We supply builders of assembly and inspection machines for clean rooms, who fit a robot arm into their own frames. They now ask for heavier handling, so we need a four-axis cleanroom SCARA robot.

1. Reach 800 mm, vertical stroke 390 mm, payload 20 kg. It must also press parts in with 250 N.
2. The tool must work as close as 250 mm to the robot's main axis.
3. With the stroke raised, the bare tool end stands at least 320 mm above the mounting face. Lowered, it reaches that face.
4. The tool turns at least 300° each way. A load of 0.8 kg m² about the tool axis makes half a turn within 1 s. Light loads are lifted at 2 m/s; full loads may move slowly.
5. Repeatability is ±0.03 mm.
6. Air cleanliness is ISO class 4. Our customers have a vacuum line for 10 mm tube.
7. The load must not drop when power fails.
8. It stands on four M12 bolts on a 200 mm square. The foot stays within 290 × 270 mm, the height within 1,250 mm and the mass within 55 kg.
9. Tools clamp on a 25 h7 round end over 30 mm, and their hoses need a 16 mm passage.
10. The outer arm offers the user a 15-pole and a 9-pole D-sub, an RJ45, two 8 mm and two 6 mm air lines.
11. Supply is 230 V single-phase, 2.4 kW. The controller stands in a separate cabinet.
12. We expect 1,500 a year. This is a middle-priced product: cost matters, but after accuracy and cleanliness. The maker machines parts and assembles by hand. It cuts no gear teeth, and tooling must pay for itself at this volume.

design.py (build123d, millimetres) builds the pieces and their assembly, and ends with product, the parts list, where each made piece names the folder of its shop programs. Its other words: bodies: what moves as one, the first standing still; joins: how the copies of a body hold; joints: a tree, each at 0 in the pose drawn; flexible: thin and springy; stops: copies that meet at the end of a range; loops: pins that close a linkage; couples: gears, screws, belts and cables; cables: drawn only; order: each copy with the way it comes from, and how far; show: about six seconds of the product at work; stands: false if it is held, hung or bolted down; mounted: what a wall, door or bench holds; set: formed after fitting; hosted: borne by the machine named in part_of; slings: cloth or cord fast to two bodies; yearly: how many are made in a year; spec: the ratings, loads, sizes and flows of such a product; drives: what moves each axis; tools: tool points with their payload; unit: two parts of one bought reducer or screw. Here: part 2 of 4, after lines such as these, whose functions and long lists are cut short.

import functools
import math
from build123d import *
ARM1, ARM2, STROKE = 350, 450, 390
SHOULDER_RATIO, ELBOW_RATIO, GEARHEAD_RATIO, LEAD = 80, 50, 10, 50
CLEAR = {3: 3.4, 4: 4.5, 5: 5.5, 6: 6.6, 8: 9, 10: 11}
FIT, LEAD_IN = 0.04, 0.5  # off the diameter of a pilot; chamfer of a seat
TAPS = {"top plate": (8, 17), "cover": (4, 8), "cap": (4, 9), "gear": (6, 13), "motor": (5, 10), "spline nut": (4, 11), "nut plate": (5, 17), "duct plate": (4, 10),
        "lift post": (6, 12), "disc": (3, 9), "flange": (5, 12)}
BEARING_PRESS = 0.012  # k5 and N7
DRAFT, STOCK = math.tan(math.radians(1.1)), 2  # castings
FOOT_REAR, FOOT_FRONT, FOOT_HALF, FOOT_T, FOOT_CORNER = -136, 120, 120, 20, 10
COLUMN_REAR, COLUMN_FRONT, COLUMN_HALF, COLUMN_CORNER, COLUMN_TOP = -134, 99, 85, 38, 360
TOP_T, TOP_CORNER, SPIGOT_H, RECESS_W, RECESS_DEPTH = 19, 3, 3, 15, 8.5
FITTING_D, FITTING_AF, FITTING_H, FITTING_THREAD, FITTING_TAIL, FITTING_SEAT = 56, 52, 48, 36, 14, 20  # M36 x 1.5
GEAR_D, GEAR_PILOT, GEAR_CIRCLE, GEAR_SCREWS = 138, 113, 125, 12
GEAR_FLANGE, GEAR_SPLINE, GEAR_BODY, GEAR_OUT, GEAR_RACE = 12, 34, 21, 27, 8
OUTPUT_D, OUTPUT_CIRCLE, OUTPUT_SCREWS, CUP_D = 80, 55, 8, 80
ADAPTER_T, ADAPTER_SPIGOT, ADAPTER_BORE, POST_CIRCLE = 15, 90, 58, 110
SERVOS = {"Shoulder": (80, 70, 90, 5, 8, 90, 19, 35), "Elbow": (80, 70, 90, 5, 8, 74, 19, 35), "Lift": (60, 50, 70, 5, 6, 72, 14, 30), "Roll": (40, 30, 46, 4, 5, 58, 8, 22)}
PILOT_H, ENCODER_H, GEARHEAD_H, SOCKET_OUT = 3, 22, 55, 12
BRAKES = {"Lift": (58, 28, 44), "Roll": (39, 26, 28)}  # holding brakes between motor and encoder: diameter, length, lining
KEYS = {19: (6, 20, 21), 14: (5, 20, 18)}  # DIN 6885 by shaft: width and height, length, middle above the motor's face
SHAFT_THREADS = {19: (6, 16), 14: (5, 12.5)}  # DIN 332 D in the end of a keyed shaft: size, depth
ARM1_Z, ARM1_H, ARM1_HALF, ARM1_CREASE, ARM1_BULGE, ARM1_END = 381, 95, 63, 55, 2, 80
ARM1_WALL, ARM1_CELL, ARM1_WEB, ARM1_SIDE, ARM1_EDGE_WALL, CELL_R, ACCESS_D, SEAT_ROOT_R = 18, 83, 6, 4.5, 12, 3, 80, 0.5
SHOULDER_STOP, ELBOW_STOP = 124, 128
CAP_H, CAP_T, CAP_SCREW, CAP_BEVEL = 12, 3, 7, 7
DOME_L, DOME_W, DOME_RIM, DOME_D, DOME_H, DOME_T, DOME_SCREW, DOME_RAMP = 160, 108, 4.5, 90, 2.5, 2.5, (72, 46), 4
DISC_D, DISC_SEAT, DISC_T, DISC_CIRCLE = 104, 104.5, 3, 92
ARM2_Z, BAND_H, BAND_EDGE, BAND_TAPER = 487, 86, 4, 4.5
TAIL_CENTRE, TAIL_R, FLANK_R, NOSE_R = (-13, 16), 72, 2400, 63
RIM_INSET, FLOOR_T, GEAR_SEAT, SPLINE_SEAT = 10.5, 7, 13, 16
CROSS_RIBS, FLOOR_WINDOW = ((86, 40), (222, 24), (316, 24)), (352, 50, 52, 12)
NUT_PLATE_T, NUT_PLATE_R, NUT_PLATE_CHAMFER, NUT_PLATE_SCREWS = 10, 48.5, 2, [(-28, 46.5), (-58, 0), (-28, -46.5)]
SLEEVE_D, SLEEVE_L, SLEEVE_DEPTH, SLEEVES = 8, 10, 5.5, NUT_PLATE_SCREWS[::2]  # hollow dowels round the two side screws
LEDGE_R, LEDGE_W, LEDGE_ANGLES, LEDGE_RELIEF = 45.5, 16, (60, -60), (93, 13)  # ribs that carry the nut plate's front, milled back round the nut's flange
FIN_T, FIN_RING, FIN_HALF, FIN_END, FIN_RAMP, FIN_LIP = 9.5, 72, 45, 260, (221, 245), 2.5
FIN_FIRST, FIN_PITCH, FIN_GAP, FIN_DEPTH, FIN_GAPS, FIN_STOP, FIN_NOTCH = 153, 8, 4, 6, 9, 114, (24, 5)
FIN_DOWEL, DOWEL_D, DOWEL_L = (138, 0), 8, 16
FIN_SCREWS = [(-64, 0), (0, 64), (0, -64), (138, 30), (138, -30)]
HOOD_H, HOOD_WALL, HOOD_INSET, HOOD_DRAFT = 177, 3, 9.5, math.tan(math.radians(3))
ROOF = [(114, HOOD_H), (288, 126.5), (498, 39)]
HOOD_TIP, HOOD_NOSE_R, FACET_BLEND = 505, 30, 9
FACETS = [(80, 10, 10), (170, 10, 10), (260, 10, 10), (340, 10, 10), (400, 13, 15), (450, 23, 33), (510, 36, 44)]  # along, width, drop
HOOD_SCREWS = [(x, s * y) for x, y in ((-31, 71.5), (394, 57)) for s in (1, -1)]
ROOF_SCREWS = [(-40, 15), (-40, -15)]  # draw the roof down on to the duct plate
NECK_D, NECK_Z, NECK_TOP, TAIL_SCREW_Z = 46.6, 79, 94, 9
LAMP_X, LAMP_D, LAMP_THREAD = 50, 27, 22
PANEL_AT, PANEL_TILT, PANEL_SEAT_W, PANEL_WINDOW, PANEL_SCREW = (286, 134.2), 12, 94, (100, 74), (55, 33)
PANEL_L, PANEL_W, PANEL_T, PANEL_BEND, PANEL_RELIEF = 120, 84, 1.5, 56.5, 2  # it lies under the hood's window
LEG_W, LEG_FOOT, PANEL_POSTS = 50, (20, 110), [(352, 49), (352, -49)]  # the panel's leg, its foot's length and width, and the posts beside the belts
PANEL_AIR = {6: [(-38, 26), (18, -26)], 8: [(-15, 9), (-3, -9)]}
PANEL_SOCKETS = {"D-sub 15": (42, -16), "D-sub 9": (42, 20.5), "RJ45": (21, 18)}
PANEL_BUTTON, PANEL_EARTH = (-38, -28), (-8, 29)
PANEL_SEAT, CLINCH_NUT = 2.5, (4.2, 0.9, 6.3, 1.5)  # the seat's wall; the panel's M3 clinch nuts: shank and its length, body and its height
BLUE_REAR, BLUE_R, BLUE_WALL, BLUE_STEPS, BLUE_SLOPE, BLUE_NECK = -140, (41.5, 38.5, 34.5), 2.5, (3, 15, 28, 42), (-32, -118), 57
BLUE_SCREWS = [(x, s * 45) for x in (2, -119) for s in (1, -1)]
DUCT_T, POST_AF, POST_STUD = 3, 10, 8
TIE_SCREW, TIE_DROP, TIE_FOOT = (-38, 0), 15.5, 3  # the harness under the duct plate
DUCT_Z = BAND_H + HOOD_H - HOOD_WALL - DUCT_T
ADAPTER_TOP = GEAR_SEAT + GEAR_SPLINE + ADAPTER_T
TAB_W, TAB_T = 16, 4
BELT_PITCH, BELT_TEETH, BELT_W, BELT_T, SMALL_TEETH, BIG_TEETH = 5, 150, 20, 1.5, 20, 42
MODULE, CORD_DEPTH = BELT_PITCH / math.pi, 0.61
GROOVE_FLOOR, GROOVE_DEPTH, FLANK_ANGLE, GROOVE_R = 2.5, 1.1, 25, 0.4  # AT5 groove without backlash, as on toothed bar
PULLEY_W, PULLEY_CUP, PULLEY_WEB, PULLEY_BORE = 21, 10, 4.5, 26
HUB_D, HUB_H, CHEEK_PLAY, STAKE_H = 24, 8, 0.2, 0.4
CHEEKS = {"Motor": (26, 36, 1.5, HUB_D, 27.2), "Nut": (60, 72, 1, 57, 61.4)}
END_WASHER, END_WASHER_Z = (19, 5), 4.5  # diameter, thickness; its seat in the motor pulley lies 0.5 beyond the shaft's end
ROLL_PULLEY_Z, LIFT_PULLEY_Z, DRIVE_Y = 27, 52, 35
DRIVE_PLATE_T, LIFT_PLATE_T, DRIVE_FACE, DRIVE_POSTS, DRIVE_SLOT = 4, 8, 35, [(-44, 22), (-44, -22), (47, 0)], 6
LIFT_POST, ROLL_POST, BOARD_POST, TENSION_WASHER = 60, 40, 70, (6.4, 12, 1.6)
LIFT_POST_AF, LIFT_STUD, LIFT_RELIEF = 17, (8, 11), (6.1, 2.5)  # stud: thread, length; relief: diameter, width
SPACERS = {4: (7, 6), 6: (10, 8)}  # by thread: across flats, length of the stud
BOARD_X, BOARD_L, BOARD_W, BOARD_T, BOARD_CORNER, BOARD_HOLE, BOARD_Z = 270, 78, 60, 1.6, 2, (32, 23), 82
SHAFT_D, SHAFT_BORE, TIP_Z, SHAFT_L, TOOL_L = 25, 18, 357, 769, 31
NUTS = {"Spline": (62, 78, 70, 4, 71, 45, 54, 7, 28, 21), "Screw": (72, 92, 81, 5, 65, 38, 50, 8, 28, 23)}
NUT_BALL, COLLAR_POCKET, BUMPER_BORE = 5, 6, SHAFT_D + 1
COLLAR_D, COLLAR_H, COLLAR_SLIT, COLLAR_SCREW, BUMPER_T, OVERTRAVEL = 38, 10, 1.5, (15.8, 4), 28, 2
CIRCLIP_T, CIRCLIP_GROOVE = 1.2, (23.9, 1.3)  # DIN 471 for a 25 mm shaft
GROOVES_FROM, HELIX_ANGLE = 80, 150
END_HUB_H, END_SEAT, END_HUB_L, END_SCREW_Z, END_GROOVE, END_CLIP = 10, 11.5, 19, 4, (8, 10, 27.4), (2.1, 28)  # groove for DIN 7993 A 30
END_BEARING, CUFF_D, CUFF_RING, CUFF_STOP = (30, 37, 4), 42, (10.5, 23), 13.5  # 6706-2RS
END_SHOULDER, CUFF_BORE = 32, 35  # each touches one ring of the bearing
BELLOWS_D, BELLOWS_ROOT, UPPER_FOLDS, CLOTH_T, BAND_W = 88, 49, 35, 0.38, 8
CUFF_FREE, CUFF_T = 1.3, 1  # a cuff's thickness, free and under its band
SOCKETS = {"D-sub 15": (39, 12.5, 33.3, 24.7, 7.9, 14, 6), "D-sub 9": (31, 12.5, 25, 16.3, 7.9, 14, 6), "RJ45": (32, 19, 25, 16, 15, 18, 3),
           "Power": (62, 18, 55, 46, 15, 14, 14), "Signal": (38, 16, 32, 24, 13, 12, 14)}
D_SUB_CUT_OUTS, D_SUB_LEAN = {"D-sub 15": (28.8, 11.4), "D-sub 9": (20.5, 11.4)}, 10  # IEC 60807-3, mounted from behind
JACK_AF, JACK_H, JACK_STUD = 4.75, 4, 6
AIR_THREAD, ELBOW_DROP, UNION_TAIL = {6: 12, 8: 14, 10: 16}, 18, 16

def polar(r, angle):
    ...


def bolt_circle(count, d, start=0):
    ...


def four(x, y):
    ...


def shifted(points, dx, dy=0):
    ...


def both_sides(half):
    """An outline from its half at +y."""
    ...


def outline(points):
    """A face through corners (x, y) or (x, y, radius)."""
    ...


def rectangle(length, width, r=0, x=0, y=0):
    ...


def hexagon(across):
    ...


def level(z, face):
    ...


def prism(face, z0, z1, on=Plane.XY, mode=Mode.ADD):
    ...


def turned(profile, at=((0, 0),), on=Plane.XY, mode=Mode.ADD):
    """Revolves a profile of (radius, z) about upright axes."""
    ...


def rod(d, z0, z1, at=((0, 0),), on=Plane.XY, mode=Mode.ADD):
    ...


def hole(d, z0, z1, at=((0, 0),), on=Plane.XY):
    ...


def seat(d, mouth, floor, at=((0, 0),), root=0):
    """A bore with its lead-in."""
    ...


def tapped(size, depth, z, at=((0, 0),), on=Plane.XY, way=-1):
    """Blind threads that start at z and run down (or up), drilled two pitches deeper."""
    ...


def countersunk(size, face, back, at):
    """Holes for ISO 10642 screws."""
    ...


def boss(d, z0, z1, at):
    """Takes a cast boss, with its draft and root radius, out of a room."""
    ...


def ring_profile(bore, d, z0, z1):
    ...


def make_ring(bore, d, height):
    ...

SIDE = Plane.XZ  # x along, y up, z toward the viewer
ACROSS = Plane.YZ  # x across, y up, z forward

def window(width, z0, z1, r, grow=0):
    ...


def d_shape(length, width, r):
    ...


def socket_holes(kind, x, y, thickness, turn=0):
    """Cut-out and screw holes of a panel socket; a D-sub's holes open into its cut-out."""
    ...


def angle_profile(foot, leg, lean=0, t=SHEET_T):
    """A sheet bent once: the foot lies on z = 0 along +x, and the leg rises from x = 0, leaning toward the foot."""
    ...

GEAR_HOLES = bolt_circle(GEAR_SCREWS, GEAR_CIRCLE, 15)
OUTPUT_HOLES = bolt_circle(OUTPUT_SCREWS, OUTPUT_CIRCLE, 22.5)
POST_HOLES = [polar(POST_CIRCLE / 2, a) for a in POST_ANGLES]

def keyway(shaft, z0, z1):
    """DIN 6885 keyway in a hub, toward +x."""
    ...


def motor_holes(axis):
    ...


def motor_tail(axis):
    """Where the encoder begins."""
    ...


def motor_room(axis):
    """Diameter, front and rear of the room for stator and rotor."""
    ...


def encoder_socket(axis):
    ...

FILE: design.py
def key_seat(shaft):
    width, length, z = KEYS[shaft]
    prism(rectangle(width, length, width / 2, y=z), shaft / 2 - 0.6 * width, shaft, ACROSS, Mode.SUBTRACT)


def make_rotor(axis):
    """Shaft, magnets and encoder disc."""
    frame, _, _, _, _, length, shaft, reach = SERVOS[axis]
    room, front, rear = motor_room(axis)
    tail, r = motor_tail(axis), (shaft - FIT / 2) / 2
    with BuildPart() as rotor:
        turned([(0, 2 * PILOT_H), (r, 2 * PILOT_H), (r, reach - LEAD_IN), (r - LEAD_IN, reach), (0, reach)])
        rod(shaft + 4, -length, 2 * PILOT_H)
        rod(room * 0.6 - 1, rear + 6, front - 6)
        rod(6, tail - 9, -length)
        rod(frame * 0.5, tail - 9, tail - 8)
        if axis in BRAKES:
            rod(BRAKES[axis][2], -length - 6, -length - 4)  # brake lining, splined to the shaft
        if shaft in KEYS:
            key_seat(shaft)
            size, depth = SHAFT_THREADS[shaft]
            hole(size, reach - depth, reach)
    return rotor.part


def make_encoder(axis):
    """Batteryless absolute encoder under its cap."""
    frame, socket = SERVOS[axis][0], encoder_socket(axis)
    d = min(frame - 2, 62)
    with BuildPart() as encoder:
        turned([(0, -ENCODER_H), (d / 2, -ENCODER_H, 3), (d / 2, 0), (0, 0)])
        prism(rectangle(frame / 4 + SOCKET_OUT, 10, 1, socket.X - frame / 8, socket.Y), socket.Z - 5, socket.Z + 5)
        hole(d - 6, -11, 0)
    return encoder.part


def make_key(shaft):
    width, length, _ = KEYS[shaft]
    with BuildPart() as key:
        prism(rectangle(width, length, width / 2), 0, width)
    return key.part


# ================================================================ arm 1
ARM1_POCKET = COLUMN_TOP - SPIGOT_H + GEAR_OUT - ARM1_Z
CAP_SCREWS = [(y, z + ARM1_H / 2) for y, z in four(ARM1_HALF - CAP_SCREW, ARM1_H / 2 - CAP_SCREW)]
DISC_SCREWS = bolt_circle(4, DISC_CIRCLE, 45)


def arm_section(inset=0):
    half = [(ARM1_HALF - inset, inset, 4), (ARM1_HALF + ARM1_BULGE - inset, ARM1_CREASE, 0), (ARM1_HALF - inset, ARM1_H - inset, 4)]
    return outline([*half, *((-y, z, r) for y, z, r in reversed(half))])


def arm_hollows():
    """Three cells: two webs tie the thick walls together close beside the joints' seats."""
    inner, outer = ARM1_CELL / 2 + ARM1_WEB, ARM1_HALF - ARM1_SIDE
    return [rectangle(ARM1_CELL, ARM1_H - 2 * ARM1_WALL, CELL_R, y=ARM1_H / 2),
            *(rectangle(outer - inner, ARM1_H - 2 * ARM1_EDGE_WALL, 5, side * (inner + outer) / 2, ARM1_H / 2) for side in (1, -1))]


def make_arm_1():
    """20 kg at full reach bend it by 0.2 mm at the tool."""
    with BuildPart() as arm:
        prism(arm_section(), -ARM1_END, ARM1 + ARM1_END, ACROSS)
        for hollow in arm_hollows():
            prism(hollow, -ARM1_END, ARM1 + ARM1_END, ACROSS, Mode.SUBTRACT)
        seat(OUTPUT_D, 0, ARM1_POCKET, root=SEAT_ROOT_R)  # output flanges: pilot 80, eight M10 on 55
        seat(OUTPUT_D, ARM1_H, ARM1_H - ARM1_POCKET, [(ARM1, 0)], SEAT_ROOT_R)
        hole(CLEAR[10], 0, ARM1_WALL, OUTPUT_HOLES)
        hole(CLEAR[10], ARM1_H - ARM1_WALL, ARM1_H, shifted(OUTPUT_HOLES, ARM1))
        hole(ACCESS_D, ARM1_H - ARM1_WALL - CELL_R, ARM1_H)
        hole(ACCESS_D, 0, ARM1_WALL + CELL_R, [(ARM1, 0)])
        hole(DISC_SEAT, 0, DISC_T, [(ARM1, 0)])
        tapped(*TAPS["disc"], DISC_T, shifted(DISC_SCREWS, ARM1), way=1)
        tapped(*TAPS["cover"], ARM1_H, four(*DOME_SCREW))
        hole(10, 0, ARM1_WALL, [(SHOULDER_STOP, 0)])
        hole(10, ARM1_H - ARM1_WALL, ARM1_H, [(ARM1 - ELBOW_STOP, 0)])
        tapped(*TAPS["cap"], -ARM1_END, CAP_SCREWS, ACROSS, 1)
        tapped(*TAPS["cap"], ARM1 + ARM1_END, CAP_SCREWS, ACROSS)
    return arm.part


def cap_body(wall=0):
    """The end cap, or with a wall the room in it."""
    with BuildPart() as cap:
        loft([level(0, arm_section(wall)), level(CAP_H - wall, arm_section(wall + 1.2))], ruled=True)
        fillet(cap.edges().group_by(Axis.Z)[-1], 3.5 - wall)
        edge, slope = ARM1_HALF + ARM1_BULGE - 1.3 * wall, CAP_BEVEL / (CAP_H - CAP_T)
        for side in (1, -1):  # beyond the rim its sides draw in
            prism(outline([(side * (edge - (z - CAP_T + 1) * slope), z) for z in (0, CAP_H + 1)] + [(side * (edge + 5), CAP_H + 1)]), -ARM1_H - 1, 1, SIDE, Mode.SUBTRACT)
        for y, z in CAP_SCREWS:
            x0, y0 = y + math.copysign(10, y), z + math.copysign(10, z - ARM1_H / 2)
            loft([level(h, rectangle(size + 2 * wall, size + 2 * wall, 4.5 + wall, x0, y0)) for h, size in ((-1 if wall else CAP_T, 29), (CAP_H + 1, 30))], ruled=True,
                 mode=Mode.SUBTRACT)
    return cap.part


def make_end_cap():
    with BuildPart() as cap:
        add(cap_body())
        add(cap_body(CAP_T - 0.5), mode=Mode.SUBTRACT)
        hole(CLEAR[4], 0, CAP_T, CAP_SCREWS)
    return cap.part


def dome(z):
    """A shallow cap of a sphere that stands on z."""
    r = (DOME_D ** 2 / 4 + DOME_H ** 2) / (2 * DOME_H)
    half = math.degrees(math.asin(DOME_D / 2 / r))
    arc = Edge.make_three_point_arc(*[(x, 0, z + DOME_H - r + h) for h, x in (polar(r, a) for a in (0, half / 2, half))])
    return Solid.revolve(Face(Wire([arc, Edge.make_line(arc @ 1, (0, 0, z)), Edge.make_line((0, 0, z), arc @ 0)])), 360, Axis.Z)


def shoulder_body():
    with BuildPart() as body:
        loft([rectangle(DOME_L + DOME_RAMP, DOME_W, 8, DOME_RAMP / 2), level(DOME_RIM, rectangle(DOME_L - 4, DOME_W - 4, 6))], ruled=True)
        fillet(body.edges().group_by(Axis.Z)[-1], 2)
        add(dome(DOME_RIM))
    return body.part


def shoulder_room():
    (x, y), length, width = DOME_SCREW, DOME_L / 2 - 3.5, DOME_W / 2 - 3.5
    front = length + DOME_RAMP / 2
    with BuildPart() as room:
        prism(outline(both_sides([(-length, y - 5, 1), (5 - x, y - 5, 4.5), (5 - x, width, 1), (x - 5, width, 1), (x - 5, y - 5, 4.5), (front, y - 5, 1)])), 0,
              DOME_RIM - DOME_T)
        add(dome(DOME_RIM - DOME_T))
    return room.part


def make_shoulder_cover():
    with BuildPart() as cover:
        add(shoulder_body())
        add(shoulder_room(), mode=Mode.SUBTRACT)
        hole(CLEAR[4], 0, DOME_RIM, four(*DOME_SCREW))
    return cover.part


def make_elbow_cover():
    with BuildPart() as cover:
        rod(DISC_D, 0, DISC_T)
        countersunk(3, DISC_T, 0, DISC_SCREWS)
    return cover.part


# ================================================================ arm 2
def flank_centre():
    """Centre of the arc that runs from tail to nose."""
    tail, nose = Vector(*TAIL_CENTRE), Vector(ARM2, 0)
    a, b, span = FLANK_R - TAIL_R, FLANK_R - NOSE_R, (nose - tail).length
    along, way = (a * a - b * b + span * span) / (2 * span), (nose - tail) / span
    return tail + way * along + Vector(way.Y, -way.X) * math.sqrt(a * a - along * along)


def flank_at(x, inset):
    centre = flank_centre()
    return centre.Y + math.sqrt((FLANK_R - inset) ** 2 - (x - centre.X) ** 2)


def arm_plan(inset):
    """The plan of arm 2, drawn in by inset."""
    tail, nose, centre = Vector(*TAIL_CENTRE), Vector(ARM2, 0), flank_centre()
    first, last, back = (tail - centre).normalized(), (nose - centre).normalized(), Vector(-1, 0)
    corner = [tail + way * (TAIL_R - inset) for way in (back, (back + first).normalized(), first)]
    flank = [centre + way * (FLANK_R - inset) for way in (first, (first + last).normalized(), last)]
    other = lambda points: [Vector(p.X, -p.Y) for p in reversed(points)]
    arcs = [corner, flank, [flank[2], nose + Vector(NOSE_R - inset, 0), other(flank)[0]], other(flank), other(corner)]
    return Face(Wire([*(Edge.make_three_point_arc(*arc) for arc in arcs), Edge.make_line(arcs[-1][-1], corner[0])]))


def pulley_radius(teeth):
    return teeth * MODULE / 2 - CORD_DEPTH


BELT_SPAN = (BELT_TEETH - (SMALL_TEETH + BIG_TEETH) / 2) * BELT_PITCH / 2
BELT_SPAN -= ((BIG_TEETH - SMALL_TEETH) * MODULE) ** 2 / (8 * BELT_SPAN)
BELT_ANGLE = math.degrees(math.asin(DRIVE_Y / BELT_SPAN))


def drive_place(side, z=0):
    """Under the lift motor (side 1) or the roll motor (-1), with +x toward the shaft."""
    return Location((ARM2, 0, z), (0, 0, -side * BELT_ANGLE)) * Pos(-BELT_SPAN, 0)


def drive_posts(side):
    return [tuple((drive_place(side) * Pos(*p)).position)[:2] for p in DRIVE_POSTS]


def nut_holes(kind):
    return bolt_circle(6, NUTS[kind][2], 30)


LIFT_PAD = LIFT_PULLEY_Z + DRIVE_FACE - LIFT_PLATE_T - LIFT_POST
ROLL_PAD = ROLL_PULLEY_Z + DRIVE_FACE - DRIVE_PLATE_T - ROLL_POST
BOARD_PAD = BOARD_Z - BOARD_POST
BOARD_POSTS = shifted(four(*BOARD_HOLE), BOARD_X)
# Pads under the posts: height, diameter, thread, length of the stud, places
PADS = [(LIFT_PAD, 18, *LIFT_STUD, drive_posts(1)), (ROLL_PAD, 14, 6, SPACERS[6][1], drive_posts(-1)), (BOARD_PAD, 14, 4, SPACERS[4][1], BOARD_POSTS + PANEL_POSTS)]
PAD_STOCK, STUD_ROOM, GEAR_PAD_D, SPLINE_PAD_D = 1.5, 1.5, GEAR_D + 1, 82


def frame_skin():
    with BuildPart() as skin:
        loft([level(-STOCK, arm_plan(10.5)), level(BAND_EDGE, arm_plan(0)), level(BAND_H + STOCK, arm_plan(BAND_TAPER))], ruled=True)
    return skin.part


def frame_room():
    """The tub's inside, less its bosses and ribs."""
    top = BAND_H + STOCK
    with BuildPart() as room:
        extrude(level(top, arm_plan(RIM_INSET)), top - FLOOR_T, dir=(0, 0, -1), taper=math.degrees(math.atan(DRAFT)))
        fillet(room.edges().group_by(Axis.Z)[0], 3)
        boss(GEAR_PAD_D - 2, FLOOR_T, GEAR_SEAT + PAD_STOCK, [(0, 0)])
        boss(SPLINE_PAD_D - 2, FLOOR_T, SPLINE_SEAT + PAD_STOCK, [(ARM2, 0)])
        boss(12, FLOOR_T, top + 1, HOOD_SCREWS + shifted(NUT_PLATE_SCREWS, ARM2))
        for x, y in shifted(NUT_PLATE_SCREWS[::2], ARM2):  # webs tie these bosses to the wall
            prism(outline([(x - 7.5, FLOOR_T - 1), (x + 7.5, FLOOR_T - 1), (x + 5, top + 1), (x - 5, top + 1)]), *sorted((-y, -1.5 * y)), SIDE, Mode.SUBTRACT)
        for angle in LEDGE_ANGLES:
            loft([Location((ARM2, 0, z), (0, 0, angle)) * rectangle(20 + 2 * more, LEDGE_W + 2 * more, 2 + more, LEDGE_R + 10)
                  for z, more in ((FLOOR_T - 1, BAND_H * DRAFT), (top + 1, 0))], ruled=True, mode=Mode.SUBTRACT)
        for height, d, _, _, places in PADS:
            boss(d, FLOOR_T, height + PAD_STOCK, places)
        for x, height in CROSS_RIBS:
            flank = [(7.5, FLOOR_T - 1, 0), (3.2, FLOOR_T + 0.9, 3), (2.3, height, 2)]
            prism(outline([*((x + dx, z, r) for dx, z, r in flank), *((x - dx, z, r) for dx, z, r in reversed(flank))]), -90, 90, SIDE, Mode.SUBTRACT)
        for x, d, z in ((0, GEAR_PILOT, GEAR_SEAT), (ARM2, NUTS["Spline"][0], SPLINE_SEAT)):
            turned([(0, -STOCK), (d / 2 - STOCK - 0.8, -STOCK), (d / 2 - STOCK + 0.2, z + 3), (0, z + 3)], [(x, 0)])
        x, length, width, r = FLOOR_WINDOW
        loft([level(z, rectangle(length + grow, width + grow, r, x)) for z, grow in ((-STOCK, 0), (FLOOR_T + 1, 1))], ruled=True)
    return room.part

def make_arm_2():
    with BuildPart() as frame:
        add(frame_skin())
        add(frame_room(), mode=Mode.SUBTRACT)
        prism(rectangle(1200, 300), -5, 0, mode=Mode.SUBTRACT)
        prism(rectangle(1200, 300), BAND_H, BAND_H + 5, mode=Mode.SUBTRACT)
        hole(GEAR_PAD_D, GEAR_SEAT, GEAR_SEAT + 3)
        hole(SPLINE_PAD_D, SPLINE_SEAT, SPLINE_SEAT + 3, [(ARM2, 0)])
        hole(LEDGE_RELIEF[0], BAND_H - LEDGE_RELIEF[1], BAND_H, [(ARM2, 0)])
        seat(GEAR_PILOT, GEAR_SEAT, 0)
        seat(NUTS["Spline"][0], SPLINE_SEAT, 0, [(ARM2, 0)])  # H7 for the spline nut
        hole(6, 0, GEAR_SEAT, GEAR_HOLES)
        tapped(*TAPS["spline nut"], SPLINE_SEAT, shifted(nut_holes("Spline"), ARM2))
        tapped(*TAPS["nut plate"], BAND_H, shifted(NUT_PLATE_SCREWS, ARM2))
        seat(SLEEVE_D, BAND_H, BAND_H - SLEEVE_L / 2, shifted(SLEEVES, ARM2))
        hole(DOWEL_D, 0, FLOOR_T, [FIN_DOWEL])
        tapped(*TAPS["cap"], BAND_H, HOOD_SCREWS)
        for height, d, size, stud, places in PADS:
            hole(d + 2, height, height + 2, places)
            tapped(size, stud + STUD_ROOM, height, places)
        tapped(*TAPS["cap"], 0, FIN_SCREWS + shifted(BLUE_SCREWS, ARM2), way=1)
    return frame.part


def ribbed_plan(notches=True):
    with BuildSketch() as plan:
        Circle(FIN_RING)
        Rectangle(FIN_END, 2 * FIN_HALF, align=(Align.MIN, Align.CENTER))
        fillet(plan.vertices().filter_by(lambda v: v.X > 0), 12)
        if notches:
            with Locations((FIN_STOP, FIN_HALF), (FIN_STOP, -FIN_HALF)):
                RectangleRounded(FIN_NOTCH[0], 2 * FIN_NOTCH[1], 3.5, mode=Mode.SUBTRACT)
    return plan.face()


def make_ribbed_plate():
    """Cools the floor under the motors. Its flanks carry the elbow's stop cushions, so it is centred on the gear and dowelled."""
    with BuildPart() as plate:
        prism(ribbed_plan(), -FIN_T, 0)
        prism(outline([(FIN_RAMP[0], -FIN_T), (FIN_RAMP[1], -FIN_LIP), (FIN_END, -FIN_LIP), (FIN_END, -FIN_T)]), -FIN_HALF, FIN_HALF, SIDE, Mode.SUBTRACT)
        with Locations(*[(FIN_FIRST + k * FIN_PITCH, 0, -FIN_T) for k in range(FIN_GAPS)]):
            Box(FIN_GAP, 2 * FIN_HALF, 2 * FIN_DEPTH, mode=Mode.SUBTRACT)
        hole(GEAR_PILOT, -FIN_T, 0)
        hole(DOWEL_D, -FIN_T, 0, [FIN_DOWEL])
        countersunk(4, -FIN_T, 0, FIN_SCREWS)
    return plate.part


def roof_height(x):
    arc = Edge.make_three_point_arc(*ROOF)
    return arc.arc_center.Y + math.sqrt(arc.radius ** 2 - (x - arc.arc_center.X) ** 2)


def facet(x, height, width, drop, wall):
    """Section of the cut that bevels the hood's shoulder; outside, it blends into roof and flank."""
    edge = flank_at(x, HOOD_INSET + (height - drop) * HOOD_DRAFT)
    if not wall:
        top, foot = (edge - width - 20, height + 1.6), (edge + 2.8, height - drop - 20)
        return ACROSS.offset(x).location * outline([top, (edge - width, height, FACET_BLEND), (edge, height - drop, FACET_BLEND), foot, (edge + 30, foot[1]),
                                                    (edge + 30, height + 15)])
    way = Vector(width, -drop).normalized()
    low = Vector(edge, height - drop) + Vector(way.Y, -way.X) * (1.08 * wall)
    a, b = low - way * (math.hypot(width, drop) + 9), low + way * 20
    return ACROSS.offset(x).location * outline([(a.X, a.Y), (b.X, b.Y), (b.X + 5, a.Y + 5)])


PANEL = Plane(Location((PANEL_AT[0], 0, PANEL_AT[1]), (0, PANEL_TILT, 0)))  # the seat of the user panel


def recess(x, y, z, wall):
    """Section of a screw recess in the hood's side."""
    half = 8 + z / 65 + wall
    return level(z, rectangle(2 * half, 60, half - 0.01, x, math.copysign(abs(y) - z * HOOD_DRAFT * 0.8 - half + 30, y)))


@functools.cache
def hood_body(wall=0):
    """The hood from its rim, or with a wall the room in it."""
    with BuildPart() as hood:
        loft([level(z, arm_plan(HOOD_INSET + wall + z * HOOD_DRAFT)) for z in (0, HOOD_H + 5)], ruled=True)
        with BuildSketch(SIDE) as side:
            with BuildLine():
                ThreePointArc(*ROOF)
                Polyline(ROOF[2], (HOOD_TIP + (HOOD_TIP - ROOF[2][0]) / 2, -ROOF[2][1] / 2), (-100, -ROOF[2][1] / 2), (-100, HOOD_H), ROOF[0])
            make_face()
            fillet(side.vertices().sort_by_distance(ROOF[2])[0], HOOD_NOSE_R)
            fillet(side.vertices().sort_by_distance(ROOF[0])[0], 40)
            if wall:
                offset(amount=-wall)
        extrude(amount=100, both=True, mode=Mode.INTERSECT)
        bevels = [Solid.make_loft([facet(x, roof_height(x), width, drop, wall).outer_wire() for x, width, drop in FACETS]),
                  Solid.make_loft([facet(x, HOOD_H, *FACETS[0][1:], wall).outer_wire() for x in (-80, 30, 140)])]
        for bevel in bevels:
            add([bevel, bevel.mirror(SIDE)], mode=Mode.SUBTRACT)
        loft([level(80, rectangle(172 - 2 * wall, PANEL_SEAT_W + 6 - 2 * wall, 9 - wall, PANEL_AT[0] - 6)),
              PANEL.offset(-PANEL_SEAT if wall else 0).location * rectangle(150 - 2 * wall, PANEL_SEAT_W - 2 * wall, 7 - wall, -9.5)], ruled=True)
        neck, thin = NECK_D / 2, wall * 0.85
        turned([(0, 30), (neck + 7 - wall, 30), (neck + 1.2 - wall, NECK_Z - wall), (neck - thin, NECK_Z - wall), (neck - thin - 0.15, NECK_TOP),
                (0, NECK_TOP)] if not wall else
               [(0, 30), (neck + 7 - wall, 30), (neck - thin, NECK_Z + 4), (neck - thin - 0.15, NECK_TOP), (0, NECK_TOP)], [(ARM2, 0)])
        if not wall:
            loft([level(0, arm_plan(HOOD_INSET - 1.5)), level(3, arm_plan(HOOD_INSET + 0.6))], ruled=True)
        for x, y in HOOD_SCREWS:
            loft([recess(x, y, z, wall) for z in (-1 if wall else HOOD_WALL, HOOD_H + 1)], ruled=True, mode=Mode.SUBTRACT)
    return hood.part


def hood_openings():
    with BuildPart() as openings:
        for x, d in ((0, FITTING_D + 1), (LAMP_X, LAMP_D + 1)):
            turned([(0, HOOD_H - HOOD_WALL), (d / 2, HOOD_H - HOOD_WALL), (d / 2 + 0.1, HOOD_H), (0, HOOD_H)], [(x, 0)])
        rod(CLEAR[4], 0, HOOD_WALL, HOOD_SCREWS)
        rod(CLEAR[3], HOOD_H - HOOD_WALL, HOOD_H, ROOF_SCREWS)
        length, width = PANEL_WINDOW
        loft([Pos(0, 0, z) * PANEL.location * rectangle(length + grow, width + grow, 4) for z, grow in ((-PANEL_SEAT / math.cos(math.radians(PANEL_TILT)), 0), (0.5, 0.4))],
             ruled=True)
    return openings.part


def tail_plane(inset):
    """The hood's flat back at its screw, looking outward."""
    return Plane(Location((TAIL_CENTRE[0] - TAIL_R + inset + TAIL_SCREW_Z * HOOD_DRAFT, 0, TAIL_SCREW_Z), (0, math.degrees(math.atan(HOOD_DRAFT)) - 90, 0)))


def make_hood():
    with BuildPart() as hood:
        add(hood_body())
        add(hood_body(HOOD_WALL), mode=Mode.SUBTRACT)
        add(hood_openings(), mode=Mode.SUBTRACT)
        hole(CLEAR[3], -PANEL_SEAT - 1, 1, four(*PANEL_SCREW), PANEL)
        hole(CLEAR[4], -HOOD_WALL - 1, 1, on=tail_plane(HOOD_INSET))
    return hood.part


PANEL_UNDERSIDE = Pos(0, 0, BAND_H) * PANEL.offset(-PANEL_SEAT - PANEL_T).location
LEG = Plane(Location((PANEL_BEND, 0, -PANEL_T), (0, -PANEL_TILT, 0)))  # upright, at the centre of the panel's upper bend
LEG_X, _, LEG_TOP = (PANEL_UNDERSIDE * LEG.location).position
LEG_H, LEG_RISE, FOOT_HOLES = LEG_TOP - BOARD_Z, 8, shifted(PANEL_POSTS, -LEG_X)


def panel_plan():
    """The flat of the panel, up to where its leg is bent down between two reliefs."""
    root = PANEL_BEND - PANEL_T
    return outline(both_sides([(-PANEL_L / 2, PANEL_W / 2, 4), (PANEL_L / 2, PANEL_W / 2, 4), (PANEL_L / 2, LEG_W / 2 + PANEL_RELIEF), (root, LEG_W / 2 + PANEL_RELIEF),
                               (root, LEG_W / 2), (PANEL_BEND, LEG_W / 2)]))


def make_user_panel():
    """Stands on the frame by its own leg: it is wired before the hood goes on, and the hood lifts off over it."""
    t, (foot, width), setback = PANEL_T, LEG_FOOT, PANEL_T * math.tan(math.radians(45 - PANEL_TILT / 2))
    flare = LEG_RISE + (width - LEG_W) / 2
    with BuildPart() as panel:
        upright = [(LEG.from_local_coords((x, 0, z - LEG_H)), r) for x, z, r in ((2 * t, t, t), (t + foot, t, 0), (t + foot, 0, 0), (t, 0, 2 * t))]
        prism(outline([(PANEL_BEND, t), (PANEL_BEND + 2 * setback, t, 2 * t), *((p.X, p.Z, r) for p, r in upright), (PANEL_BEND + setback, 0, t), (PANEL_BEND, 0)]),
              -width / 2, width / 2, SIDE)
        for side in (1, -1):
            waist = [(LEG_W / 2, 10), (LEG_W / 2, flare - LEG_H), (width / 2, LEG_RISE - LEG_H), (width, LEG_RISE - LEG_H), (width, 10)]
            prism(outline([(side * y, z) for y, z in waist]), -5, 5, Plane(LEG.location * ACROSS.location), Mode.SUBTRACT)
        hole(CLEAR[4], -LEG_H, t - LEG_H, FOOT_HOLES, LEG)
        prism(panel_plan(), 0, t)
        hole(CLINCH_NUT[0], 0, t, four(*PANEL_SCREW))
        for tube, places in PANEL_AIR.items():
            hole(AIR_THREAD[tube] + 0.4, 0, PANEL_T, places)
        hole(12.4, 0, PANEL_T, [PANEL_BUTTON])
        hole(CLEAR[4], 0, PANEL_T, [PANEL_EARTH])
        for kind, (x, y) in PANEL_SOCKETS.items():
            socket_holes(kind, x, y, PANEL_T, 90)
    return panel.part


def blue_plan(r, rear):
    return outline(both_sides([(rear, r, r / 2), (r, r, r - 0.01)]))


def blue_body(wall=0):
    """The blue cover from the shaft's axis, or with a wall the room in it."""
    flange, step, keel, end = BLUE_STEPS
    with BuildPart() as blue:
        loft([level(-step + 4, blue_plan(BLUE_R[2] + 0.6 - wall, BLUE_REAR + 12 + wall)), level(-keel + wall, blue_plan(BLUE_R[2] - wall, BLUE_REAR + 13 + wall))], ruled=True)
        prism(outline([(BLUE_SLOPE[0], wall - keel), (BLUE_SLOPE[1] - 15, wall - step + 0.6), (BLUE_SLOPE[1] - 15, -end)]), -50, 50, SIDE, Mode.SUBTRACT)
        loft([level(0, blue_plan(BLUE_R[1] + 0.8 - wall, BLUE_REAR + 3.5 + wall)), level(wall - step, blue_plan(BLUE_R[1] - wall, BLUE_REAR + 4.5 + wall))], ruled=True)
        turned([(0, -step), (BLUE_NECK / 2 + 0.15 - wall, -step), (BLUE_NECK / 2 - 0.15 - wall, -end), (0, -end)])
        if not wall:
            loft([level(0, blue_plan(BLUE_R[0] + 0.3, BLUE_REAR)), level(-flange, blue_plan(BLUE_R[0], BLUE_REAR))], ruled=True)
            for x, y in BLUE_SCREWS:
                prism(rectangle(14, 26, 6.9, x, y - math.copysign(7, y)), -flange, 0)
    return blue.part


def make_blue_cover():
    with BuildPart() as cover:
        add(blue_body())
        add(blue_body(BLUE_WALL), mode=Mode.SUBTRACT)
        hole(CLEAR[4], -BLUE_STEPS[0], 0, BLUE_SCREWS)
    return cover.part


def make_duct_plate():
    (x0, y0), (x1, y1) = POST_HOLES[1], POST_HOLES[0]
    with BuildPart() as plate:
        prism(outline(both_sides([(x0 - 9, y0 + 7, 8), (x1 + 3, y1 + 10, 9), (LAMP_X + 24, 24, 8)])), 0, DUCT_T)
        hole(FITTING_THREAD + 0.5, 0, DUCT_T)
        hole(LAMP_THREAD + 0.4, 0, DUCT_T, [(LAMP_X, 0)])
        countersunk(4, DUCT_T, 0, [*POST_HOLES, TIE_SCREW])
        hole(3, 0, DUCT_T, ROOF_SCREWS)
    return plate.part


POST_L = DUCT_Z - ADAPTER_TOP
POST_RELIEF = (3.8, 2)


def make_post(across, length, stud, relief, thread):
    """A hexagon pillar with a stud below and a thread on top."""
    (size, reach), (d, width) = stud, relief
    with BuildPart() as post:
        prism(hexagon(across), 0, length)
        turned([(0, -reach), (size / 2 - LEAD_IN, -reach), (size / 2, LEAD_IN - reach), (size / 2, -width), (d / 2, -width), (d / 2, 0), (0, 0)])
        tapped(*thread, length)
    return post.part


POSTS = {"Duct post": (POST_AF, POST_L, (TAPS["motor"][0], POST_STUD), POST_RELIEF, TAPS["duct plate"]),
         "Lift post": (LIFT_POST_AF, LIFT_POST, LIFT_STUD, LIFT_RELIEF, TAPS["lift post"])}


def make_duct_post():
    return make_post(*POSTS["Duct post"])


def make_lift_post():
    """Aluminium: the three lead the lift motor's heat into the frame at 0.5 K/W."""
    return make_post(*POSTS["Lift post"])


TAB_LEAN = math.degrees(math.atan(HOOD_DRAFT))
TAB_RISE = BAND_H + TAIL_SCREW_Z - ADAPTER_TOP
TAB_X = TAIL_CENTRE[0] - TAIL_R + HOOD_INSET + HOOD_WALL + (ADAPTER_TOP - BAND_H) * HOOD_DRAFT
TAB_HOLE = -POST_CIRCLE / 2 - TAB_X
TAB_FOOT, TAB_LEG, TAB_SCREW = TAB_HOLE + 8, TAB_RISE + 8, TAB_RISE - HOOD_WALL * HOOD_DRAFT
TAB_THREAD = Plane(Location((TAB_SCREW * HOOD_DRAFT, 0, TAB_SCREW), (0, TAB_LEAN - 90, 0)))


def make_hood_tab():
    with BuildPart() as tab:
        prism(angle_profile(TAB_FOOT, TAB_LEG, TAB_LEAN, TAB_T), -TAB_W / 2, TAB_W / 2, SIDE)
        hole(CLEAR[5], 0, TAB_T, [(TAB_HOLE, 0)])
        hole(4, -TAB_T - 1, 1, on=TAB_THREAD)
    return tab.part


# ================================================================ lift and roll drives
def tooth_ring(teeth):
    """The section of AT5 toothed bar: the belt's teeth bear on the grooves' floors."""
    outer, mouth = pulley_radius(teeth), GROOVE_FLOOR / 2 + GROOVE_DEPTH * math.tan(math.radians(FLANK_ANGLE))
    tip, root = math.sqrt(outer ** 2 - mouth ** 2), outer - GROOVE_DEPTH
    groove = [Vector(tip, -mouth), Vector(root, -GROOVE_FLOOR / 2), Vector(root, GROOVE_FLOOR / 2), Vector(tip, mouth)]
    return outline([(p.X, p.Y, GROOVE_R) for k in range(teeth) for p in (corner.rotate(Axis.Z, 360 * k / teeth) for corner in groove)])


def pulley_holes(kind):
    return bolt_circle(6, NUTS[kind][5])


def pulley_recess(kind):
    """Room for the heads of its screws."""
    return NUTS[kind][5] + 12


def cheek_seats(size, staked):
    """A seat for a cheek at each end of the teeth, with its lip rolled over the cheek, or still upright."""
    seat_d, _, thickness, bore, rolled = CHEEKS[size]
    d, height = (rolled, STAKE_H) if staked else (seat_d, lip_height(size))
    rod(seat_d, -thickness, PULLEY_W + thickness)
    for z in (-thickness - height, PULLEY_W + thickness):
        turned(ring_profile(bore, d, z, z + height))


def lip_height(size):
    seat_d, _, _, bore, rolled = CHEEKS[size]
    return round(STAKE_H * (rolled ** 2 - bore ** 2) / (seat_d ** 2 - bore ** 2), 2)


def make_nut_pulley(kind, staked=True):
    """Its cup, toward -z, centres on the nose of the nut."""
    cheek = CHEEKS["Nut"][2]
    with BuildPart() as pulley:
        prism(tooth_ring(BIG_TEETH), 0, PULLEY_W)
        cheek_seats("Nut", staked)
        seat(NUTS[kind][6], -cheek, PULLEY_CUP)
        hole(pulley_recess(kind), PULLEY_CUP + PULLEY_WEB, PULLEY_W + cheek)
        hole(PULLEY_BORE, 0, PULLEY_W)
        hole(CLEAR[6], 0, PULLEY_W, pulley_holes(kind))
    return pulley.part


def make_spline_pulley():
    return make_nut_pulley("Spline")


def make_screw_pulley():
    return make_nut_pulley("Screw")


def make_motor_pulley(staked=True):
    """An end screw draws it against the shaft's shoulder with 8 kN: friction there passes 14 N m, more than either drive's peak, and the key backs it up."""
    shaft, r, top = SERVOS["Lift"][6], HUB_D / 2, PULLEY_W + HUB_H
    with BuildPart() as pulley:
        prism(tooth_ring(SMALL_TEETH), 0, PULLEY_W)
        cheek_seats("Motor", staked)
        turned([(0, 0), (r, 0), (r, top - LEAD_IN), (r - LEAD_IN, top), (0, top)])
        seat(shaft, top, 0)
        hole(END_WASHER[0] + 1, -CHEEKS["Motor"][2], END_WASHER_Z)
        keyway(shaft, 0, top)
    return pulley.part


def make_pulley_washer():
    return make_ring(CLEAR[5], *END_WASHER)


def make_cheek(size):
    seat_d, d, thickness, _, _ = CHEEKS[size]
    return make_ring(seat_d + CHEEK_PLAY, d, thickness)


def make_pulley_cheek():
    return make_cheek("Motor")


def make_nut_pulley_cheek():
    return make_cheek("Nut")


def make_belt():
    """Round the motor pulley at the origin and the nut pulley on +x; its teeth are left off"""
    def loop(more):
        small, big = pulley_radius(SMALL_TEETH) + more, pulley_radius(BIG_TEETH) + more
        lean = 90 + math.degrees(math.asin((big - small) / BELT_SPAN))
        a, b = [polar(small, t) for t in (lean, 180, -lean)], shifted([polar(big, t) for t in (-lean, 0, lean)], BELT_SPAN)
        return Wire([Edge.make_three_point_arc(*a), Edge.make_line(a[2], b[0]), Edge.make_three_point_arc(*b), Edge.make_line(b[2], a[0])])
    with BuildPart() as belt:
        prism(Face(loop(BELT_T), [loop(0)]), 0, BELT_W)
    return belt.part


def make_motor_plate(thickness, screw_hole):
    """Carries a 60 mm flange (pilot 50, M5 on 70) and slides on its posts to tension the belt."""
    (rear, _), _, (front, _) = DRIVE_POSTS
    with BuildPart() as plate:
        prism(outline(both_sides([(rear - 11, 31, 5), (33, 31, 5), (front + 11, 9, 5)])), 0, thickness)
        hole(SERVOS["Lift"][1], 0, thickness)
        hole(screw_hole, 0, thickness, motor_holes("Lift"))
        with BuildSketch():
            with Locations(*DRIVE_POSTS):
                SlotCenterToCenter(DRIVE_SLOT, CLEAR[6])
        extrude(amount=thickness, mode=Mode.SUBTRACT)
    return plate.part


def make_drive_plate():
    """Steel, under the roll's gearhead."""
    return make_motor_plate(DRIVE_PLATE_T, CLEAR[5])


def make_lift_plate():
    """Aluminium, tapped for the lift motor, whose heat it takes to the posts."""
    return make_motor_plate(LIFT_PLATE_T, SERVOS["Lift"][3])


def brake_socket(axis):
    d, length, _ = BRAKES[axis]
    return Vector(d / 2 + 9.5, -SERVOS[axis][0] * 0.15, -length / 2)


def make_brake(axis):
    """The servo's own spring-applied brake, from the motor's rear face."""
    (d, length, lining), socket = BRAKES[axis], brake_socket(axis)
    with BuildPart() as brake:
        rod(d, -length, 0)
        prism(rectangle(14, 8, 1, socket.X - 7, socket.Y), socket.Z - 4, socket.Z + 4)
        hole(lining + 1, -6.2, 0)
        hole(7, -length, 0)
    return brake.part


SUN_SCREW = (7, -44.5, 2.5)  # across, along, seat of the head


def make_gearhead():
    """Planetary gearhead with a 60 mm flange at z = 0 and the motor's seat behind."""
    with BuildPart() as case:
        prism(rectangle(60, 60, 5), -12, 0)
        rod(58, -40, -12)
        prism(rectangle(44, 44, 4), -GEARHEAD_H, -40)
        rod(SERVOS["Lift"][1] - FIT, 0, PILOT_H)
        hole(18.1, -16, PILOT_H)
        hole(46, -34, -16)
        hole(28, -GEARHEAD_H, -34)
        hole(6.5, 0, 30, [SUN_SCREW[:2]], SIDE)  # the key reaches the collet's screw
        hole(SERVOS["Roll"][1], -GEARHEAD_H, PILOT_H + 1 - GEARHEAD_H)
        hole(5, -10, 0, motor_holes("Lift"))
        hole(4, -GEARHEAD_H, 9 - GEARHEAD_H, motor_holes("Roll"))
    return case.part


def make_planet_carrier():
    shaft = SERVOS["Lift"][6]
    r, end = (shaft - FIT / 2) / 2, SERVOS["Lift"][7]
    with BuildPart() as carrier:
        turned([(0, -22), (20, -22), (20, -16.2), (9, -16.2), (9, 2 * PILOT_H), (r, 2 * PILOT_H), (r, end - LEAD_IN), (r - LEAD_IN, end), (0, end)])
        rod(19, -32, -22, bolt_circle(3, 25.4))
        key_seat(shaft)
        size, depth = SHAFT_THREADS[shaft]
        hole(size, end - depth, end)
    return carrier.part


def make_sun_gear():
    """With the collet that takes the motor's shaft."""
    with BuildPart() as sun:
        rod(22, 2 * PILOT_H - GEARHEAD_H, -32.4)
        rod(5, -32.4, -22.5)
        hole(SERVOS["Roll"][6], -GEARHEAD_H, SERVOS["Roll"][7] + 0.2 - GEARHEAD_H)
        prism(rectangle(12, 1, x=6), -GEARHEAD_H, -32.4, mode=Mode.SUBTRACT)
        for d, z0, z1 in ((3, -12, 0), (CLEAR[3], 0, SUN_SCREW[2]), (5.8, SUN_SCREW[2], 12)):
            hole(d, z0, z1, [SUN_SCREW[:2]], SIDE)
    return sun.part


def nut_plate_plan():
    with BuildSketch() as plan:
        Circle(NUT_PLATE_R)
        for x, y in NUT_PLATE_SCREWS:
            SlotCenterPoint((x * 0.85, y * 0.85), (x, y), 13)
        fillet(plan.vertices().filter_by(lambda v: v.X < 0 and abs(math.hypot(v.X, v.Y) - NUT_PLATE_R) < 0.01), 6.5)
    return plan.face()


def make_nut_plate():
    """The chamfer keeps it 1.5 mm clear of the hood's nose."""
    with BuildPart() as plate:
        prism(nut_plate_plan(), 0, NUT_PLATE_T)
        chamfer(plate.faces().sort_by(Axis.Z)[-1].edges(), NUT_PLATE_CHAMFER)
        seat(NUTS["Screw"][0], 0, NUT_PLATE_T)  # H7 for the screw nut
        hole(5, 0, NUT_PLATE_T, nut_holes("Screw"))
        hole(CLEAR[5], 0, NUT_PLATE_T, NUT_PLATE_SCREWS)
        seat(SLEEVE_D, 0, SLEEVE_DEPTH, SLEEVES)
    return plate.part


def make_gyro_board():
    with BuildPart() as board:
        prism(rectangle(BOARD_L, BOARD_W, BOARD_CORNER), 0, BOARD_T)
        hole(4.3, 0, BOARD_T, four(*BOARD_HOLE))
    return board.part


def make_board_socket(poles):
    """JST PH header with its keyed plug."""
    with BuildPart() as socket:
        prism(rectangle(2 * poles + 1.9, 4.5), 0, 6)
        prism(rectangle(2 * poles + 1.8, 3.4), 6, 8)
    return socket.part


# ================================================================ shaft, nuts and bellows
def ball_rows(kind):
    """Radius and heights of the two rows of a nut's support bearing."""
    return NUTS[kind][6] / 2 - 2, (1, 6 - NUTS[kind][8])


def raceways(kind):
    r, heights = ball_rows(kind)
    with Locations(*[(0, 0, z) for z in heights]):
        Torus(r, NUT_BALL / 2 + 0.02, mode=Mode.SUBTRACT)


def make_nut_balls(kind):
    """Both rows in their cage."""
    r, (upper, lower) = ball_rows(kind)
    with BuildPart() as balls:
        turned(ring_profile(2 * r - 0.8, 2 * r + 0.8, lower - 3.5, upper + 3.5))
        with Locations((0, 0, upper), (0, 0, lower)), PolarLocations(r, 16, 11):
            Sphere(NUT_BALL / 2, rotation=(0, 90, 0))
    return balls.part


def make_nut_ring(kind):
    """Outer ring of a rotary nut: its flange bears on z = 0, and the pulley lies toward +z."""
    body, flange, _, screw, _, _, _, thick, length, _ = NUTS[kind]
    r, inner = (body - FIT) / 2, ball_rows(kind)[0] + 1
    with BuildPart() as ring:
        turned([(inner, -length), (r - LEAD_IN, -length), (r, LEAD_IN - length), (r, 0), (flange / 2, 0), (flange / 2, thick), (inner, thick)])
        raceways(kind)
        hole(CLEAR[screw], 0, thick, nut_holes(kind))
    return ring.part


def make_nut(kind):
    """The part that turns."""
    _, _, _, _, length, _, nose, thick, ring, top = NUTS[kind]
    r, race, bore = (nose - FIT) / 2, ball_rows(kind)[0] - 1, SHAFT_D / 2 + 0.03
    with BuildPart() as nut:
        turned([(bore, top - length), (20, top - length), (20, -ring), (race, -ring), (race, thick + 0.3), (r, thick + 0.3), (r, top - LEAD_IN), (r - LEAD_IN, top),
                (bore, top)])
        raceways(kind)
        hole(6, top - 13, top, pulley_holes(kind))
    return nut.part


def nut_tail(kind):
    """Height of the face that a bumper meets, above the shaft's tip at the end of the travel."""
    reach = NUTS[kind][4] - NUTS[kind][9] + OVERTRAVEL
    return ARM2_Z - TIP_Z + (BAND_H + reach + STROKE if kind == "Screw" else SPLINE_SEAT - reach)


def make_shaft():
    """Hollow ball screw spline shaft. Its two helical and four straight grooves run out at the top, where the nuts go on. Tool end 25 h7 with a flat and a dimple."""
    r, (root, width), behind = SHAFT_D / 2, CIRCLIP_GROOVE, BUMPER_T + COLLAR_H
    with BuildPart() as shaft:
        turned([(SHAFT_BORE / 2, 0), (r - LEAD_IN, 0), (r, LEAD_IN), (r, SHAFT_L - LEAD_IN), (r - LEAD_IN, SHAFT_L), (SHAFT_BORE / 2, SHAFT_L)])
        turn = Solid.sweep(SIDE.location * outline([(r - 1.2, 0), (r + 0.6, -2.6), (r + 0.6, 2.6)]), Wire([Edge.make_helix(LEAD, LEAD, r)]), is_frenet=True)
        for start in (0, 1):
            add([Location((0, 0, z), (0, 0, HELIX_ANGLE + 180 * start)) * turn for z in range(GROOVES_FROM, SHAFT_L, LEAD)], mode=Mode.SUBTRACT)
        hole(3, GROOVES_FROM, SHAFT_L, bolt_circle(4, SHAFT_D + 1.4, 45))
        for z in (nut_tail("Screw") + behind + CIRCLIP_T - width, nut_tail("Spline") - behind - CIRCLIP_T):
            turned(ring_profile(root, SHAFT_D + 2, z, z + width), mode=Mode.SUBTRACT)
        prism(window(20, 6, 26, 0), r - 1, r + 1, SIDE, Mode.SUBTRACT)
        turned([(0, r - 2.5), (2, r - 0.5), (0, r - 0.5)], [(0, 16)], SIDE, Mode.SUBTRACT)
    return shaft.part


def make_circlip():
    """Behind a stop collar, so that the shaft itself takes the blow."""
    r = CIRCLIP_GROOVE[0] / 2
    with BuildPart() as clip:
        rod(2 * r + 4.8, 0, CIRCLIP_T, [(0.6, 0)])
        prism(rectangle(6, 11, 1.5, -r - 1.4), 0, CIRCLIP_T)
        hole(2 * r, 0, CIRCLIP_T)
        hole(2, 0, CIRCLIP_T, [(-r - 2, 3.2), (-r - 2, -3.2)])
        prism(rectangle(10, 2, x=-r), 0, CIRCLIP_T, mode=Mode.SUBTRACT)
    return clip.part


def make_stop_collar():
    x, head = COLLAR_SCREW
    with BuildPart() as collar:
        rod(COLLAR_D, 0, COLLAR_H)
        seat(SHAFT_D, COLLAR_H, 0)
        prism(rectangle(COLLAR_D / 2, COLLAR_SLIT, x=COLLAR_D / 4 + 1), 0, COLLAR_H, mode=Mode.SUBTRACT)
        for d, z0, z1 in ((3, -COLLAR_D, 0), (CLEAR[3], 0, head), (COLLAR_POCKET, head, COLLAR_D)):
            hole(d, z0, z1, [(x, COLLAR_H / 2)], SIDE)
    return collar.part


def make_bumper():
    """Urethane, 95 Shore A: it takes the 80 J of load, shaft and drive at full speed in 12 mm, at 13 kN. The lower bellows closes after 14.5 mm, the upper after 19."""
    return make_ring(BUMPER_BORE, COLLAR_D, BUMPER_T)


def make_bellows_hub():
    """Fixed on the shaft by two set screws; carries the bellows' bearing. Sealant fills the ball grooves under the upper one."""
    r, (z0, z1, groove), (width, root), end = (END_BEARING[0] + BEARING_PRESS) / 2, END_GROOVE, END_CLIP, END_SEAT + END_BEARING[2]
    with BuildPart() as hub:
        turned([(0, 0), (COLLAR_D / 2 - LEAD_IN, 0), (COLLAR_D / 2, LEAD_IN), (COLLAR_D / 2, END_HUB_H), (END_SHOULDER / 2, END_HUB_H), (END_SHOULDER / 2, END_SEAT),
                (r, END_SEAT), (r, end), (root / 2, end), (root / 2, end + width), (r, end + width), (r, END_HUB_L - LEAD_IN), (r - LEAD_IN, END_HUB_L), (0, END_HUB_L)])
        seat(SHAFT_D + FIT, END_HUB_L, 0)
        hole(groove, z0, z1)
        for on in (SIDE, ACROSS):
            hole(4, 0, COLLAR_D, [(0, END_SCREW_Z)], on)
    return hub.part


def make_retaining_ring():
    with BuildPart() as ring:
        with Locations((0, 0, 1)):
            Torus(END_CLIP[1] / 2 + 1, 1)
        prism(rectangle(20, 3, x=10), 0, 2, mode=Mode.SUBTRACT)
    return ring.part

def make_cuff_ring():
    """The cuff stops against its collar; the band spans both, and squeezes the cuff down to the collar's diameter."""
    (z0, z1), r = CUFF_RING, CUFF_D / 2
    with BuildPart() as ring:
        turned([(CUFF_BORE / 2, z0), (r + CUFF_T - LEAD_IN, z0), (r + CUFF_T, z0 + LEAD_IN), (r + CUFF_T, CUFF_STOP), (r, CUFF_STOP), (r, z1 - LEAD_IN), (r - LEAD_IN, z1),
                (CUFF_BORE / 2, z1)])
        seat(END_BEARING[1] - BEARING_PRESS, z1, END_SEAT)
    return ring.part


def make_bellows(neck, neck_cuff, length, ring_cuff, folds):
    """From the cuff on the arm (z = 0) to the cuff on the bearing."""
    root, crest, t = BELLOWS_ROOT / 2, BELLOWS_D / 2, CLOTH_T
    z0, z1 = neck_cuff + t, length - ring_cuff - t
    pitch = (z1 - z0) / folds
    outer, inner = [], []
    for k in range(folds):
        z = z0 + (k + 0.5) * pitch
        outer += [(crest, z - t), (crest, z + t), (root + 0.5, z + pitch / 2)]
        inner += [(crest - 0.5, z), (root, z + pitch / 2 - t), (root, z + pitch / 2 + t)]
    a, b = neck / 2, CUFF_D / 2
    with BuildPart() as bellows:
        turned([(a, 0), (a + CUFF_FREE, 0), (a + CUFF_FREE, z0), *outer[:-1], (b + CUFF_FREE, z1), (b + CUFF_FREE, length), (b, length), (b, z1 - t),
                *reversed(inner[:-2]), (a, z0 + t)])
    return bellows.part


def make_band_clamp(d):
    """Worm-drive clamp, with its screw toward -x."""
    with BuildPart() as clamp:
        turned(ring_profile(d, d + 1.4, -BAND_W / 2, BAND_W / 2))
        prism(outline([(-d / 2 - 0.2, -4), (-d / 2 - 0.2, 4), (-d / 2 - 9.5, 4, 3.9), (-d / 2 - 9.5, -4, 3.9)]), -7, 7, SIDE)
        prism(Pos(-d / 2 - 5.5, 0) * hexagon(6), 7, 12, SIDE)
    return clamp.part


# ================================================================ standard parts and panel fittings
HEX_KEY = {3: 2.5, 4: 3, 5: 4, 6: 5, 8: 6, 10: 8}
CAP_HEAD = {3: 5.5, 4: 7, 5: 8.5, 6: 10, 8: 13, 10: 16}
BUTTON_HEAD = {3: 5.7, 4: 7.6, 5: 9.5, 6: 10.5}
PAN_HEAD = {3: (5.6, 2.4), 4: (8, 3.1)}
NUT_SIZES = {4: (7, 3.2)}
LOCK_NUTS = {12: (14, 4), 14: (17, 4), 16: (19, 4), 20: (24, 5), 22: (26, 5), 25: (30, 5), 36: (41, 6)}


@functools.cache
def make_screw(name):
    """A screw by its standard's name, such as ISO4762 M4x12."""
    standard, size = name.split()
    d, length = map(int, size[1:].split("x"))
    r, key = d / 2, HEX_KEY[d]
    if standard == "ISO4762":
        top, head = d, [(r, 0), (CAP_HEAD[d] / 2, 0), (CAP_HEAD[d] / 2, 0.9 * d), (CAP_HEAD[d] / 2 - 0.1 * d, d)]
    elif standard == "ISO7380":
        top, key, head = 0.55 * d, 0.62 * d, [(r, 0), (BUTTON_HEAD[d] / 2, 0), (BUTTON_HEAD[d] / 2, 0.08 * d), (BUTTON_HEAD[d] * 0.45, 0.22 * d), (0.4 * d, 0.55 * d)]
    elif standard == "ISO7045":
        (across, top), key = PAN_HEAD[d], 0.6 * d
        head = [(r, 0), (across / 2, 0), (across / 2, 0.45 * top), (0.3 * across, top)]
    elif standard == "ISO10642":
        top, key, head = 0, 0.62 * d, [(r, -0.62 * d), (1.12 * d, 0)]
    else:
        top, key, head = 0, 0.5 * d, [(r, 0)]
    with BuildPart() as screw:
        turned([(0, -length), (r - 0.45, -length), (r, 0.45 - length), *head, (0, top)])
        prism(hexagon(key), top - 0.4 * d, top, mode=Mode.SUBTRACT)
    return screw.part


def make_hex_nut(d, across, height):
    with BuildPart() as nut:
        prism(hexagon(across), 0, height)
        hole(d, 0, height)
    return nut.part


def make_spacer(d, length):
    """Hexagon spacer, tapped at the top, with a stud below."""
    across, stud = SPACERS[d]
    with BuildPart() as spacer:
        prism(hexagon(across), 0, length)
        hole(d, length - 12, length)
        rod(d, -stud, 0)
    return spacer.part


def make_jack_post():
    """Holds a D-sub socket, and takes its plug's 4-40 UNC locking screw."""
    with BuildPart() as post:
        prism(hexagon(JACK_AF), 0, JACK_H)
        rod(3, -JACK_STUD, 0)
        hole(2.85, 0.5, JACK_H)
    return post.part


def make_dowel(d, length, bore=0):
    r = (d + BEARING_PRESS) / 2
    with BuildPart() as dowel:
        turned([(bore / 2, 0), (r - LEAD_IN, 0), (r, LEAD_IN), (r, length - LEAD_IN), (r - LEAD_IN, length), (bore / 2, length)])
    return dowel.part


def make_clinch_nut():
    shank, length, body, height = CLINCH_NUT
    with BuildPart() as nut:
        rod(body, 0, height)
        rod(shank, -length, 0)
        hole(3, -length, height)
    return nut.part


def make_o_ring(bore, cord):
    with BuildPart() as ring:
        Torus((bore + cord) / 2, cord / 2)
    return ring.part


def make_table_bolt():
    """An M12 cap screw and the deep washer round its head as one solid, cut off at the table's face"""
    with BuildPart() as bolt:
        turned([(0, -FOOT_T), (6, -FOOT_T), (6, 0), (12, 0), (12, 13), (11, 14), (0, 14)])
        prism(hexagon(10), 7, 14, mode=Mode.SUBTRACT)
    return bolt.part


def make_gland(thread, d, height, cable):
    with BuildPart() as gland:
        turned([(0, -11), (thread / 2, -11), (thread / 2, 0), (d / 2 - 2, 0), (d / 2 - 2, 9), (d / 2 - 0.5, 9), (d / 2 - 0.5, height, 7), (0, height)])
        prism(hexagon(d), 0, 5)
        prism(hexagon(d - 1.2), 9, height - 9)
        hole(cable, -11, height)
    return gland.part


def make_air_union(tube, height, elbow=False):
    """Push-in bulkhead fitting; behind the panel it runs straight on, or turns toward -x."""
    thread = AIR_THREAD[tube]
    with BuildPart() as union:
        rod(thread, -ELBOW_DROP - thread / 2 + 1 if elbow else -UNION_TAIL, 0)
        prism(hexagon(LOCK_NUTS[thread][0]), 0, 4)
        turned([(0, 0), (thread / 2, 0), (thread / 2, height - 3), (tube / 2 + 1.2, height - 3), (tube / 2 + 1.2, height - 1.2), (thread / 2 - 0.5, height - 1.2),
                (thread / 2 - 0.5, height), (0, height)])
        hole(tube, -ELBOW_DROP if elbow else -UNION_TAIL, height)
        if elbow:
            hole(tube, -thread, 0, [(0, -ELBOW_DROP)], ACROSS)
    return union.part


def make_socket(kind):
    """Its flange bears on the back of the panel, at z = 0."""
    length, width, pitch, shell, across, depth, height = SOCKETS[kind]
    section = d_shape if kind in D_SUB_CUT_OUTS else rectangle
    with BuildPart() as socket:
        prism(rectangle(length, width, 1.5), -4, 0)
        prism(section(shell, across, 1), -depth, height)
        if height < 10:
            prism(section(shell - 2, across - 2, 0.5), height - 3, height, mode=Mode.SUBTRACT)
        hole(3, -4, 0, [(-pitch / 2, 0), (pitch / 2, 0)])
    return socket.part


def make_lamp():
    with BuildPart() as lamp:
        turned([(0, -22), (8, -22), (8, -12), (LAMP_THREAD / 2, -12), (LAMP_THREAD / 2, 0), (LAMP_D / 2, 0), (LAMP_D / 2, 13, 1), (11.5, 13), (11.5, 9), (0, 9)])
    return lamp.part


def make_lamp_lens():
    with BuildPart() as lens:
        turned([(0, -4), (11.5, -4), (11.5, 13, 11), (0, 13)])
    return lens.part


def make_button():
    with BuildPart() as button:
        turned([(0, -16), (6, -16), (6, 0), (7.5, 0), (7.5, 1.2), (4.5, 1.2), (4.5, 2.4, 0.8), (0, 2.4)])
    return button.part
